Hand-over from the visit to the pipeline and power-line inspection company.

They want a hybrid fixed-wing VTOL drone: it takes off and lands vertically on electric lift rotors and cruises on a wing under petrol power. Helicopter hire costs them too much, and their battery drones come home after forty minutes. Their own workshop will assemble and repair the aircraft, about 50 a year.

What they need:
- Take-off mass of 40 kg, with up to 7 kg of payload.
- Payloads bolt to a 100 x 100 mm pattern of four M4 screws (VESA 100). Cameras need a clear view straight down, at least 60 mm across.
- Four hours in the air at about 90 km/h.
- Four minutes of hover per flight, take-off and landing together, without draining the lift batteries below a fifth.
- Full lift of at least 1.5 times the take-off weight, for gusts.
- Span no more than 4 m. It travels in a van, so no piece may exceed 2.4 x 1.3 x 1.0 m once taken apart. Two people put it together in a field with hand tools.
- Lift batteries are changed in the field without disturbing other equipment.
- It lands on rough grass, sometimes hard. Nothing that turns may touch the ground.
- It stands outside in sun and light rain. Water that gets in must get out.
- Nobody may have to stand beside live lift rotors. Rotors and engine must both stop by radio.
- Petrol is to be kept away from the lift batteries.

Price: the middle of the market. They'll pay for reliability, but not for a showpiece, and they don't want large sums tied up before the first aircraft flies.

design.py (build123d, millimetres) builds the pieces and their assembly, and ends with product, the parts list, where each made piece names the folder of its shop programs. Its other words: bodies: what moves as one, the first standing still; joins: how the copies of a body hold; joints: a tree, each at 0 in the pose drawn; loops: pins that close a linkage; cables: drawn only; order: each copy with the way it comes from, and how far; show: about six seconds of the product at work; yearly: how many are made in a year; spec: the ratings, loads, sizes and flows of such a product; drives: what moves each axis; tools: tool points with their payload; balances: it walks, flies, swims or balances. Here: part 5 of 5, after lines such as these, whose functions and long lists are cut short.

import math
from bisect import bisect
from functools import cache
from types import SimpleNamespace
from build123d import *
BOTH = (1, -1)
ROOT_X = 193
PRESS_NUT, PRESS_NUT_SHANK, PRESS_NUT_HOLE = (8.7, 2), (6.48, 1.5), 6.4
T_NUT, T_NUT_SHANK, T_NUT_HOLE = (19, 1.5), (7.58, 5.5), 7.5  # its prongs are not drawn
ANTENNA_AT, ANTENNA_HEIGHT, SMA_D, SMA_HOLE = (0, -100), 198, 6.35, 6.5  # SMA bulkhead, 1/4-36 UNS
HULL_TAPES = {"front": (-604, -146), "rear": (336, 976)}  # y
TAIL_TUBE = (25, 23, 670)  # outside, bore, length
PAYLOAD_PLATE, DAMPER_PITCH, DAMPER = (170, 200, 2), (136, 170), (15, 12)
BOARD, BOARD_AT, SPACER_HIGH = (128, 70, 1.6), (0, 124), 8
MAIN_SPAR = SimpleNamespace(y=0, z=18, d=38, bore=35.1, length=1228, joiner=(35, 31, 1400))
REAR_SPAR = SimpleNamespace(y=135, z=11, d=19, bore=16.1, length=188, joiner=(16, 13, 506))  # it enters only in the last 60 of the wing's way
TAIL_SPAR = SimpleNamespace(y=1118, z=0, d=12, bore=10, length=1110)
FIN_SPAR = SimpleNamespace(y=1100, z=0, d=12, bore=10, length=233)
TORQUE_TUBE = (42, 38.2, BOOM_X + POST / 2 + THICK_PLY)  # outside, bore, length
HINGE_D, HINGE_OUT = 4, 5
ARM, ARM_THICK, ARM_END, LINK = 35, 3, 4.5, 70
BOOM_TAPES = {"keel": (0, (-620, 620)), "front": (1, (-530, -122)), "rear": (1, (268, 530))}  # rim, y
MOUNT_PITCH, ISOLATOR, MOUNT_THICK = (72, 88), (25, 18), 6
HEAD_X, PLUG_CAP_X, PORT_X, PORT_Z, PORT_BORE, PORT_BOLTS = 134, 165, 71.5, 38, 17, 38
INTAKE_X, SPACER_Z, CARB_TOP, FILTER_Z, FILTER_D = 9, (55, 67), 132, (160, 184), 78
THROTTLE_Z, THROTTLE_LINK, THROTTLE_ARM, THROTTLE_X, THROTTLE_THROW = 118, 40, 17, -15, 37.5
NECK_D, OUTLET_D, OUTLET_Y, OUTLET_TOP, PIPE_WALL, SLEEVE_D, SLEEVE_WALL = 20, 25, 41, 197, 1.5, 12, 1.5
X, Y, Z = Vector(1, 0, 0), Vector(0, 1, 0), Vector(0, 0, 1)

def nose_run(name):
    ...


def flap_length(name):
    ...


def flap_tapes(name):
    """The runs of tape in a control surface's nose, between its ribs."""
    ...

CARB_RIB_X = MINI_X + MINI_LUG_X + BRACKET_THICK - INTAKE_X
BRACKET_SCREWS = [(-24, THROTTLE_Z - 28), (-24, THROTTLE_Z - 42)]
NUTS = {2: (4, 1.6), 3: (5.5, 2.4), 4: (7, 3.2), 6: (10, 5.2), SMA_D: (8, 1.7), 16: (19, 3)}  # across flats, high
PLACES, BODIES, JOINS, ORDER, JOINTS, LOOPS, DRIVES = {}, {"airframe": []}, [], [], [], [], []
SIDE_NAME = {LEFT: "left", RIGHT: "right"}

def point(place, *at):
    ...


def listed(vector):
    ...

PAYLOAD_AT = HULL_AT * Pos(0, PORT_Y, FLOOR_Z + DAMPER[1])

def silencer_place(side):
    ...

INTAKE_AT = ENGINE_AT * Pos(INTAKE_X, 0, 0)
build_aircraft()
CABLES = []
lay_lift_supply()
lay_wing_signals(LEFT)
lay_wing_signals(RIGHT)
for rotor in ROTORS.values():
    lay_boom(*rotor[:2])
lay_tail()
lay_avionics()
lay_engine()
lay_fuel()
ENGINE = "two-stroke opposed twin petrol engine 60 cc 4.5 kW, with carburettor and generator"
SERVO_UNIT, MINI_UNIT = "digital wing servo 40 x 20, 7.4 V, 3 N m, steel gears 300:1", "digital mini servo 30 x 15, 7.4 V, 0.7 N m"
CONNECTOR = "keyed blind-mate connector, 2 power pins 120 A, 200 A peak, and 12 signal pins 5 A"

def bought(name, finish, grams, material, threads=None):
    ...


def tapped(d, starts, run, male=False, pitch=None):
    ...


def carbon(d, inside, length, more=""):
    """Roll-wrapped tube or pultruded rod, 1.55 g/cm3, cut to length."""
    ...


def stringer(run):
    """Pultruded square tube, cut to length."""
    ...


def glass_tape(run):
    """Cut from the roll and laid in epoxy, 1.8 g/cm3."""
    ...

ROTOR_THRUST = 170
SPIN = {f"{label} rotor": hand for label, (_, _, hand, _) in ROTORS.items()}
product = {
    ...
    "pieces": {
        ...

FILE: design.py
        "Plug cap": bought(ENGINE, "stainless steel", 25, "steel"),
        "Heat spacer": bought(ENGINE, "#ee6a3c plastic", 25, "bakelite"),
        "Carburettor": bought(ENGINE, "aluminium", 140, "aluminium", tapped(3, [(CARB_RIB_X, y, z) for y, z in BRACKET_SCREWS], X * 8)),
        "Throttle": bought(ENGINE, "brass", 10, "brass"),
        "Air filter": bought(ENGINE, "aluminium", 60, "aluminium"),
        "Generator bell": bought(ENGINE, "aluminium", 210, "aluminium"),
        "Generator stator": bought(ENGINE, "#5a2c1c paint", 240, "copper"),
        "Propeller": bought("wooden propeller 23 x 10", "#e6b583 paint", 150, "beech"),
        "Dust cap": bought("vinyl dust cap for a 25 tube", "#fb4a46 plastic", 6, "PVC"),
        "Engine isolator": bought("silicone rubber buffer 25 x 18, M6 stud and hole", "black rubber", 22, "silicone", tapped(6, [(0, 0, ISOLATOR[1])], Z * -9) + tapped(6, [(0, 0, 0)], Z * -15, True)),
        "Payload damper": bought("rubber buffer 15 x 12, M4 stud and hole", "black rubber", 6, "rubber NR", tapped(4, [(0, 0, DAMPER[1])], Z * -6) + tapped(4, [(0, 0, 0)], Z * -10, True)),
        "Servo": bought(SERVO_UNIT, "#a3202c paint", 64, "aluminium"),
        "Servo shaft": bought(SERVO_UNIT, "steel", 4, "steel", tapped(3, [(1, 0, 0)], X * 7)),
        "Servo arm": bought("servo arm 25T, 35 long", "#c8242b paint", 4, "aluminium", tapped(3, [(0, 0, -ARM)], X * ARM_THICK)),
        "Throttle servo": bought(MINI_UNIT, "black plastic", 26, "PA6"),
        "Throttle servo shaft": bought(MINI_UNIT, "steel", 4, "steel", tapped(3, [(1, 0, 0)], X * 7)),
        "Throttle servo arm": bought("servo arm 25T, 17 long", "#1f2fa8 paint", 3, "aluminium", tapped(3, [(0, 0, -THROTTLE_ARM)], X * ARM_THICK)),
        "Pushrod": bought("ball-link pushrod M3 x 70", "black plastic", 5, "PA6"),
        "Pushrod ball": bought("ball-link pushrod M3 x 70", "brass", 0.6, "brass"),
        "Throttle link": bought("ball-link pushrod M3 x 40", "black plastic", 3, "PA6"),
        "Throttle link ball": bought("ball-link pushrod M3 x 40", "brass", 0.6, "brass"),
        "Hinge bush": bought("flanged polymer bush 4 x 5.5 x 4", "dark grey plastic", 0.2, "acetal (POM)"),
        "Aileron hinge rod": carbon(HINGE_D, 0, flap_length("wing") + 2 * HINGE_OUT),
        "Elevator hinge rod": carbon(HINGE_D, 0, flap_length("tailplane") + 2 * HINGE_OUT),
        "Rudder hinge rod": carbon(HINGE_D, 0, flap_length("fin") + 2 * HINGE_OUT),
        "Main spar": carbon(MAIN_SPAR.d, MAIN_SPAR.bore, MAIN_SPAR.length),
        "Main sleeve": carbon(MAIN_SPAR.d, MAIN_SPAR.bore, 2 * ROOT_X),
        "Main joiner": carbon(*MAIN_SPAR.joiner),
        "Rear spar": carbon(REAR_SPAR.d, REAR_SPAR.bore, REAR_SPAR.length),
        "Rear sleeve": carbon(REAR_SPAR.d, REAR_SPAR.bore, 2 * ROOT_X),
        "Rear joiner": carbon(*REAR_SPAR.joiner),
        "Torque tube": carbon(*TORQUE_TUBE, ", wound at 45 degrees"),
        "Tail spar": carbon(TAIL_SPAR.d, TAIL_SPAR.bore, TAIL_SPAR.length),
        "Fin spar": carbon(FIN_SPAR.d, FIN_SPAR.bore, FIN_SPAR.length),
        "Tail tube": carbon(*TAIL_TUBE),
        "Long stringer": stringer("Long"),
        "Inner stringer": stringer("Inner"),
        "Short stringer": stringer("Short"),
        "Outer stringer": stringer("Outer"),
        "Boom keel tape": glass_tape(BOOM_TAPES["keel"][1]),
        "Boom front tape": glass_tape(BOOM_TAPES["front"][1]),
        "Boom rear tape": glass_tape(BOOM_TAPES["rear"][1]),
        "Wing tape left": glass_tape(nose_run("wing")),
        "Wing tape right": glass_tape(nose_run("wing")),
        "Tailplane tape left": glass_tape(nose_run("tailplane")),
        "Tailplane tape right": glass_tape(nose_run("tailplane")),
        "Fin tape": glass_tape(nose_run("fin")),
        "Aileron inner tape": glass_tape(flap_tapes("wing")["inner "]),
        "Aileron outer tape": glass_tape(flap_tapes("wing")["outer "]),
        "Elevator tape": glass_tape(flap_tapes("tailplane")[""]),
        "Rudder tape": glass_tape(flap_tapes("fin")[""]),
        "Fuselage front tape left": glass_tape(HULL_TAPES["front"]),
        "Fuselage front tape right": glass_tape(HULL_TAPES["front"]),
        "Fuselage rear tape left": glass_tape(HULL_TAPES["rear"]),
        "Fuselage rear tape right": glass_tape(HULL_TAPES["rear"]),
        "Front hatch seal": bought("closed-cell foam tape 16 x 1 x 1000, self-adhesive", "black foam", 2, "foam"),
        "Rear hatch seal": bought("closed-cell foam tape 16 x 1 x 1000, self-adhesive, rear", "black foam", 2, "foam"),
        "Lift battery": bought("lithium-polymer battery 6S 22.2 V 16 Ah 25C, cased, with two-pole socket, protection and thermistor", "#27406e plastic", 2050, "PVC"),
        "Battery plug": bought("keyed right-angle two-pole battery plug, 12 mm contacts, 250 A, 500 A peak", "black plastic", 55, "PA6"),
        "Main fuse": bought("bolt-down fuse 400 A 58 V in a covered holder", "black plastic", 85, "PA6"),
        "Lift switch": bought("solid-state soft-start battery switch 60 V 400 A, isolated enable input", "black paint", 120, "aluminium"),
        "Wing fuse": bought("bolt-down strip fuse 200 A 58 V, M6 holes at 30", "#d9a0b0 plastic", 5, "PA6"),
        "Grommet 14": bought("silicone grommet for a 14 hole", "black rubber", 1, "silicone"),
        "Grommet 22": bought("silicone grommet for a 22 hole", "black rubber", 1, "silicone"),
        "Slit grommet": bought("slit silicone grommet for a 32 x 19 slot", "black rubber", 4, "silicone"),
        "Hole plug": bought("silicone blanking plug for a 13 hole", "black rubber", 0.7, "silicone"),
        "Avionics battery": bought("lithium-polymer battery 2S 7.4 V 5 Ah 20C, with protection and thermistor", "#27406e plastic", 270, "PVC"),
        "Autopilot": bought("autopilot 5 V 3 W, three inertial units and two barometers", "#e2711d plastic", 75, "ABS"),
        "Data radio": bought("data radio 900 MHz, 5 V 2 W", "black paint", 55, "aluminium"),
        "Current sensor": bought("power module 60 V: Hall current sensor 400 A, voltage divider and 5 V 3 A supply", "black plastic", 40, "PA6"),
        "Ignition unit": bought("twin capacitor ignition unit 7.4 V 6 W", "aluminium", 150, "aluminium"),
        "Generator regulator": bought("generator rectifier and charger 8.4 V 40 W, blocks reverse current", "black paint", 90, "aluminium"),
        "Airspeed sensor": bought("differential pressure sensor 5 V, CAN bus", "black plastic", 5, "PA6"),
        "Compass": bought("three-axis compass 5 V, CAN bus", "black plastic", 5, "PA6"),
        "Pitot tube": bought("pitot-static tube 6 x 152", "white paint", 10, "aluminium"),
        "Antenna": bought("whip antenna 900 MHz on an SMA bulkhead", "#3a3a3c plastic", 24, "TPE", tapped(SMA_D, [(0, 0, 0)], Z * -9, True)),
        "Satellite receiver": bought("satellite receiver 5 V", "#3d4660 plastic", 48, "ASA", tapped(6, [(0, 0, 0)], Z * -9, True)),
        "Arming plug": bought("safety pin 6 x 16 for a pin switch", "#d9d9d9 plastic", 2, "PA6"),
        "Arming socket": bought("pin switch 24 V 1 A, open while its pin is in, panel mount M16", "#d9d9d9 plastic", 12, "PA6", tapped(16, [(0, 0, 0)], Z * -20, True)),
        "Ignition switch": bought("toggle switch 6 A, panel mount M6 x 0.75", "steel", 6, "steel", tapped(6, [(0, 0, -3)], Z * 8, True, 0.75)),
        "Fuel dot": bought("bulkhead fuel fitting M6 for 3 hose", "black paint", 3, "aluminium", tapped(6, [(0, 0, 0)], Z * -12, True)),
        "Filler plug": bought("sealing plug for a 3 fuel fitting", "black rubber", 0.3, "rubber FKM"),
        "Tank stopper": bought("petrol tank stopper 25 with three barbed tubes", "aluminium", 18, "rubber FKM"),
        "Clunk": bought("brass fuel clunk in a felt filter, 12 x 22", "#e6e0cf felt", 14, "felt"),
        "Vent valve": bought("two-way tank vent valve for 3 hose: opens inward at 5 mbar, outward at 100 mbar", "black paint", 7, "aluminium"),
        "Plug": bought(CONNECTOR, "#e0b020 plastic", 16, "PA6"),
        "Socket": bought(CONNECTOR, "#e0b020 plastic", 16, "PA6"),
        "Socket frame": bought(CONNECTOR, "black plastic", 4, "PA6"),
        "Ring terminal": bought("crimp lug M6 for 16 mm2", "tin", 7, "copper"),
        "Main lug": bought("right-angle crimp lug M6 for 35 mm2", "tin", 18, "copper"),
        "Tank strap": bought("hook-and-loop strap 25 x 750", "black fabric", 18, "fabric"),
        "Battery strap": bought("hook-and-loop cinch strap 25 x 900", "black fabric", 22, "fabric"),
        "Standoff": bought("hexagon standoff M3 x 8, male and female", "brass", 2, "brass", tapped(3, [(0, 0, SPACER_HIGH)], Z * -6) + tapped(3, [(0, 0, 0)], Z * -8, True)),
        "Spring pin 5x45": bought("slotted spring pin ISO 8752 5 x 45", "stainless steel", 4.3, "stainless spring steel 301"),
        "Screw M2x6": {"bought": "ISO4762 M2x6", "finish": "stainless steel"},
        "Screw M3x8": {"bought": "ISO4762 M3x8"},
        "Screw M3x10": {"bought": "ISO4762 M3x10", "finish": "stainless steel"},
        "Screw M3x14": {"bought": "ISO4762 M3x14", "finish": "stainless steel"},
        "Screw M3x16": {"bought": "ISO4762 M3x16", "finish": "stainless steel"},
        "Screw M4x20": {"bought": "ISO4762 M4x20"},
        "Screw M5x16": {"bought": "ISO4762 M5x16", "finish": "stainless steel"},
        "Screw M5x40": {"bought": "ISO4762 M5x40"},
        "Screw M6x12": {"bought": "ISO4762 M6x12", "finish": "stainless steel"},
        "Screw M6x16": {"bought": "ISO4762 M6x16"},
        "Screw M6x40": {"bought": "ISO4762 M6x40", "finish": "stainless steel"},
        "Button screw M3x6": {"bought": "ISO7380 M3x6", "finish": "stainless steel"},
        "Button screw M4x6": {"bought": "ISO7380 M4x6", "finish": "stainless steel"},
        "Button screw M4x8": {"bought": "ISO7380 M4x8", "finish": "stainless steel"},
        "Button screw M4x10": {"bought": "ISO7380 M4x10", "finish": "stainless steel"},
        "Button screw M6x16": {"bought": "ISO7380 M6x16", "finish": "stainless steel"},
        "Countersunk screw M4x12": {"bought": "ISO10642 M4x12"},
        "Tapping screw 2.2x6.5": {"bought": "TAPPING 2.2x6.5"},
        "Tapping screw 2.9x9.5": {"bought": "TAPPING 2.9x9.5"},
        "Lock nut M3": {"bought": "ISO10511 M3"},
        "Lock nut M4": {"bought": "ISO10511 M4"},
        "Lock nut M6": {"bought": "ISO7040 M6"},
        "Wedge-lock washer M5": bought("wedge-lock washer pair M5, wide, 10.8 x 1.8", "stainless steel", 1, "stainless steel 316"),
        "Spring washer M6": bought("conical spring washer DIN 6796 M6, pressed flat", "zinc steel", 1.4, "steel"),
        "Nut M2": {"bought": "ISO4032 M2"},
        "Thin nut M6": {"bought": "ISO4035 M6"},
        "Switch nut": {"bought": "ISO4035 M6x0.75"},
        "SMA nut": bought("SMA panel nut 1/4-36", "brass", 0.4, "brass", tapped(SMA_D, [(0, 0, 0)], Z * NUTS[SMA_D][1])),
        "Panel nut M16": bought("panel nut M16 x 1", "brass", 3, "brass", tapped(16, [(0, 0, 0)], Z * 3)),
        "Press nut M4": bought("knurled press nut M4", "zinc steel", 1, "steel", tapped(4, [(0, 0, PRESS_NUT[1])], Z * -3.5)),
        "T-nut M6": bought("four-prong T-nut M6", "zinc steel", 4, "steel", tapped(6, [(0, 0, T_NUT[1])], Z * -7)),
    },
    "bodies": BODIES,
    "joins": JOINS,
    "joints": JOINTS,
    "loops": LOOPS,
    "drives": DRIVES,
    "tools": [{"on": "Payload plate-1", "at": listed(PAYLOAD_AT.position), "payload_kg": 7}],
    "balances": True,
    # Lift rail, 44.4 V, 160 A in the hover and 364 A peak: two plugged 6S 16 Ah packs, joined in series through the lift switch, the Hall sensor and a 400 A fuse;
    #   35 mm2 to the bus bars; a 200 A fuse and 16 mm2 to each root plug and boom plug (80 A, 182 A peak); 10 mm2 to each 100 A speed controller; three phases to each motor.
    #   The controllers take their signal from the autopilot through the power board, the wing harness and the same plugs.
    # Stop: the lift switch cuts all four drives. It closes only while the safety pin is out and the autopilot, told by radio, enables it; so nobody stands by a live rotor.
    # Avionics rail, 7.4 V, 26 A with every servo stalled: 2S 5 Ah pack, 4 mm2, power board; a 5 A fuse and a lead for each of the six servos, which sense their own angle;
    #   a fuse each for ignition, converter and charger. The generator charges this pack through its regulator, with 4.7 A at most.
    # 5 V: the autopilot has two supplies, the board's converter and the power module on the lift rail, and feeds radio and satellite receiver.
    #   Airspeed sensor and compass, in the wing tips, hang on a CAN bus and a fused 5 V branch. The autopilot reads both batteries' voltage and the lift current.
    # Ignition, 7.4 V, 0.8 A: hand switch and the autopilot's cut-off (by radio) in series, ignition unit, crank pickup, a lead to each plug cap.
    #   A thermocouple on the right cylinder goes to the autopilot.
    # Petrol: clunk and feed hose to the carburettor; a hose to the plugged filler; the vent rises to the tank's roof, and leaves through its valve.
    # Air data: a total and a static hose from the probe to the airspeed sensor.
    # The leads of servos, controllers and sensors end in their own small keyed plugs, which are not drawn
    "cables": CABLES,
    "order": ORDER,
    "show": [
        {"move": {"left dust cap": 45, "right dust cap": 45, "arming plug": 25}, "seconds": 0.5},
        {"move": {**{rotor: 1080 * hand for rotor, hand in SPIN.items()}, "propeller": 540, "throttle servo": -THROTTLE_THROW}, "seconds": 1.5, "steady": True},
        {"move": {**{rotor: 1800 * hand for rotor, hand in SPIN.items()}, "propeller": 1620, "throttle servo": THROTTLE_THROW,
                  "left elevator servo": 25, "right elevator servo": 25}, "seconds": 1.5, "steady": True},
        {"move": {"propeller": 2700, "left aileron servo": 20, "right aileron servo": -20, "rudder servo": 25,
                  "left elevator servo": -25, "right elevator servo": -25}, "seconds": 1.2, "steady": True},
        {"move": {"propeller": 3780, "left aileron servo": -20, "right aileron servo": 20, "rudder servo": -25,
                  "left elevator servo": 0, "right elevator servo": 0}, "seconds": 1.2, "steady": True}],
    "spec": {
        "grams": 28000,  # an estimate: 40 kg at take-off, less 5 kg of fuel and 7 kg of payload
        "volts": 44.4,
        "mates": [["Payload plate-1", "VESA 100"]],
        "loads": [{"on": f"Motor plate-{k + 1}", "newtons": ROTOR_THRUST, "way": [0, 0, 1], "at": listed(place.position)} for k, place in enumerate(PLACES["Motor plate"])],
        "flows": [{"of": "air", "bar": 0.1, "in": listed(point(INTAKE_AT, 0, 0, FILTER_Z[0] - 2)), "out": listed(point(INTAKE_AT, 0, 0, SPACER_Z[0] - 2)), "open": {"throttle servo": THROTTLE_THROW}},
                  *({"of": "exhaust gas", "bar": 0.1, "in": listed(point(silencer_place(side), 0, 0, PORT_Z - 2)),
                     "out": listed(point(silencer_place(side), 0, OUTLET_Y, OUTLET_TOP - 2)), "open": {f"{SIDE_NAME[side]} dust cap": 45}} for side in BOTH)]},
}
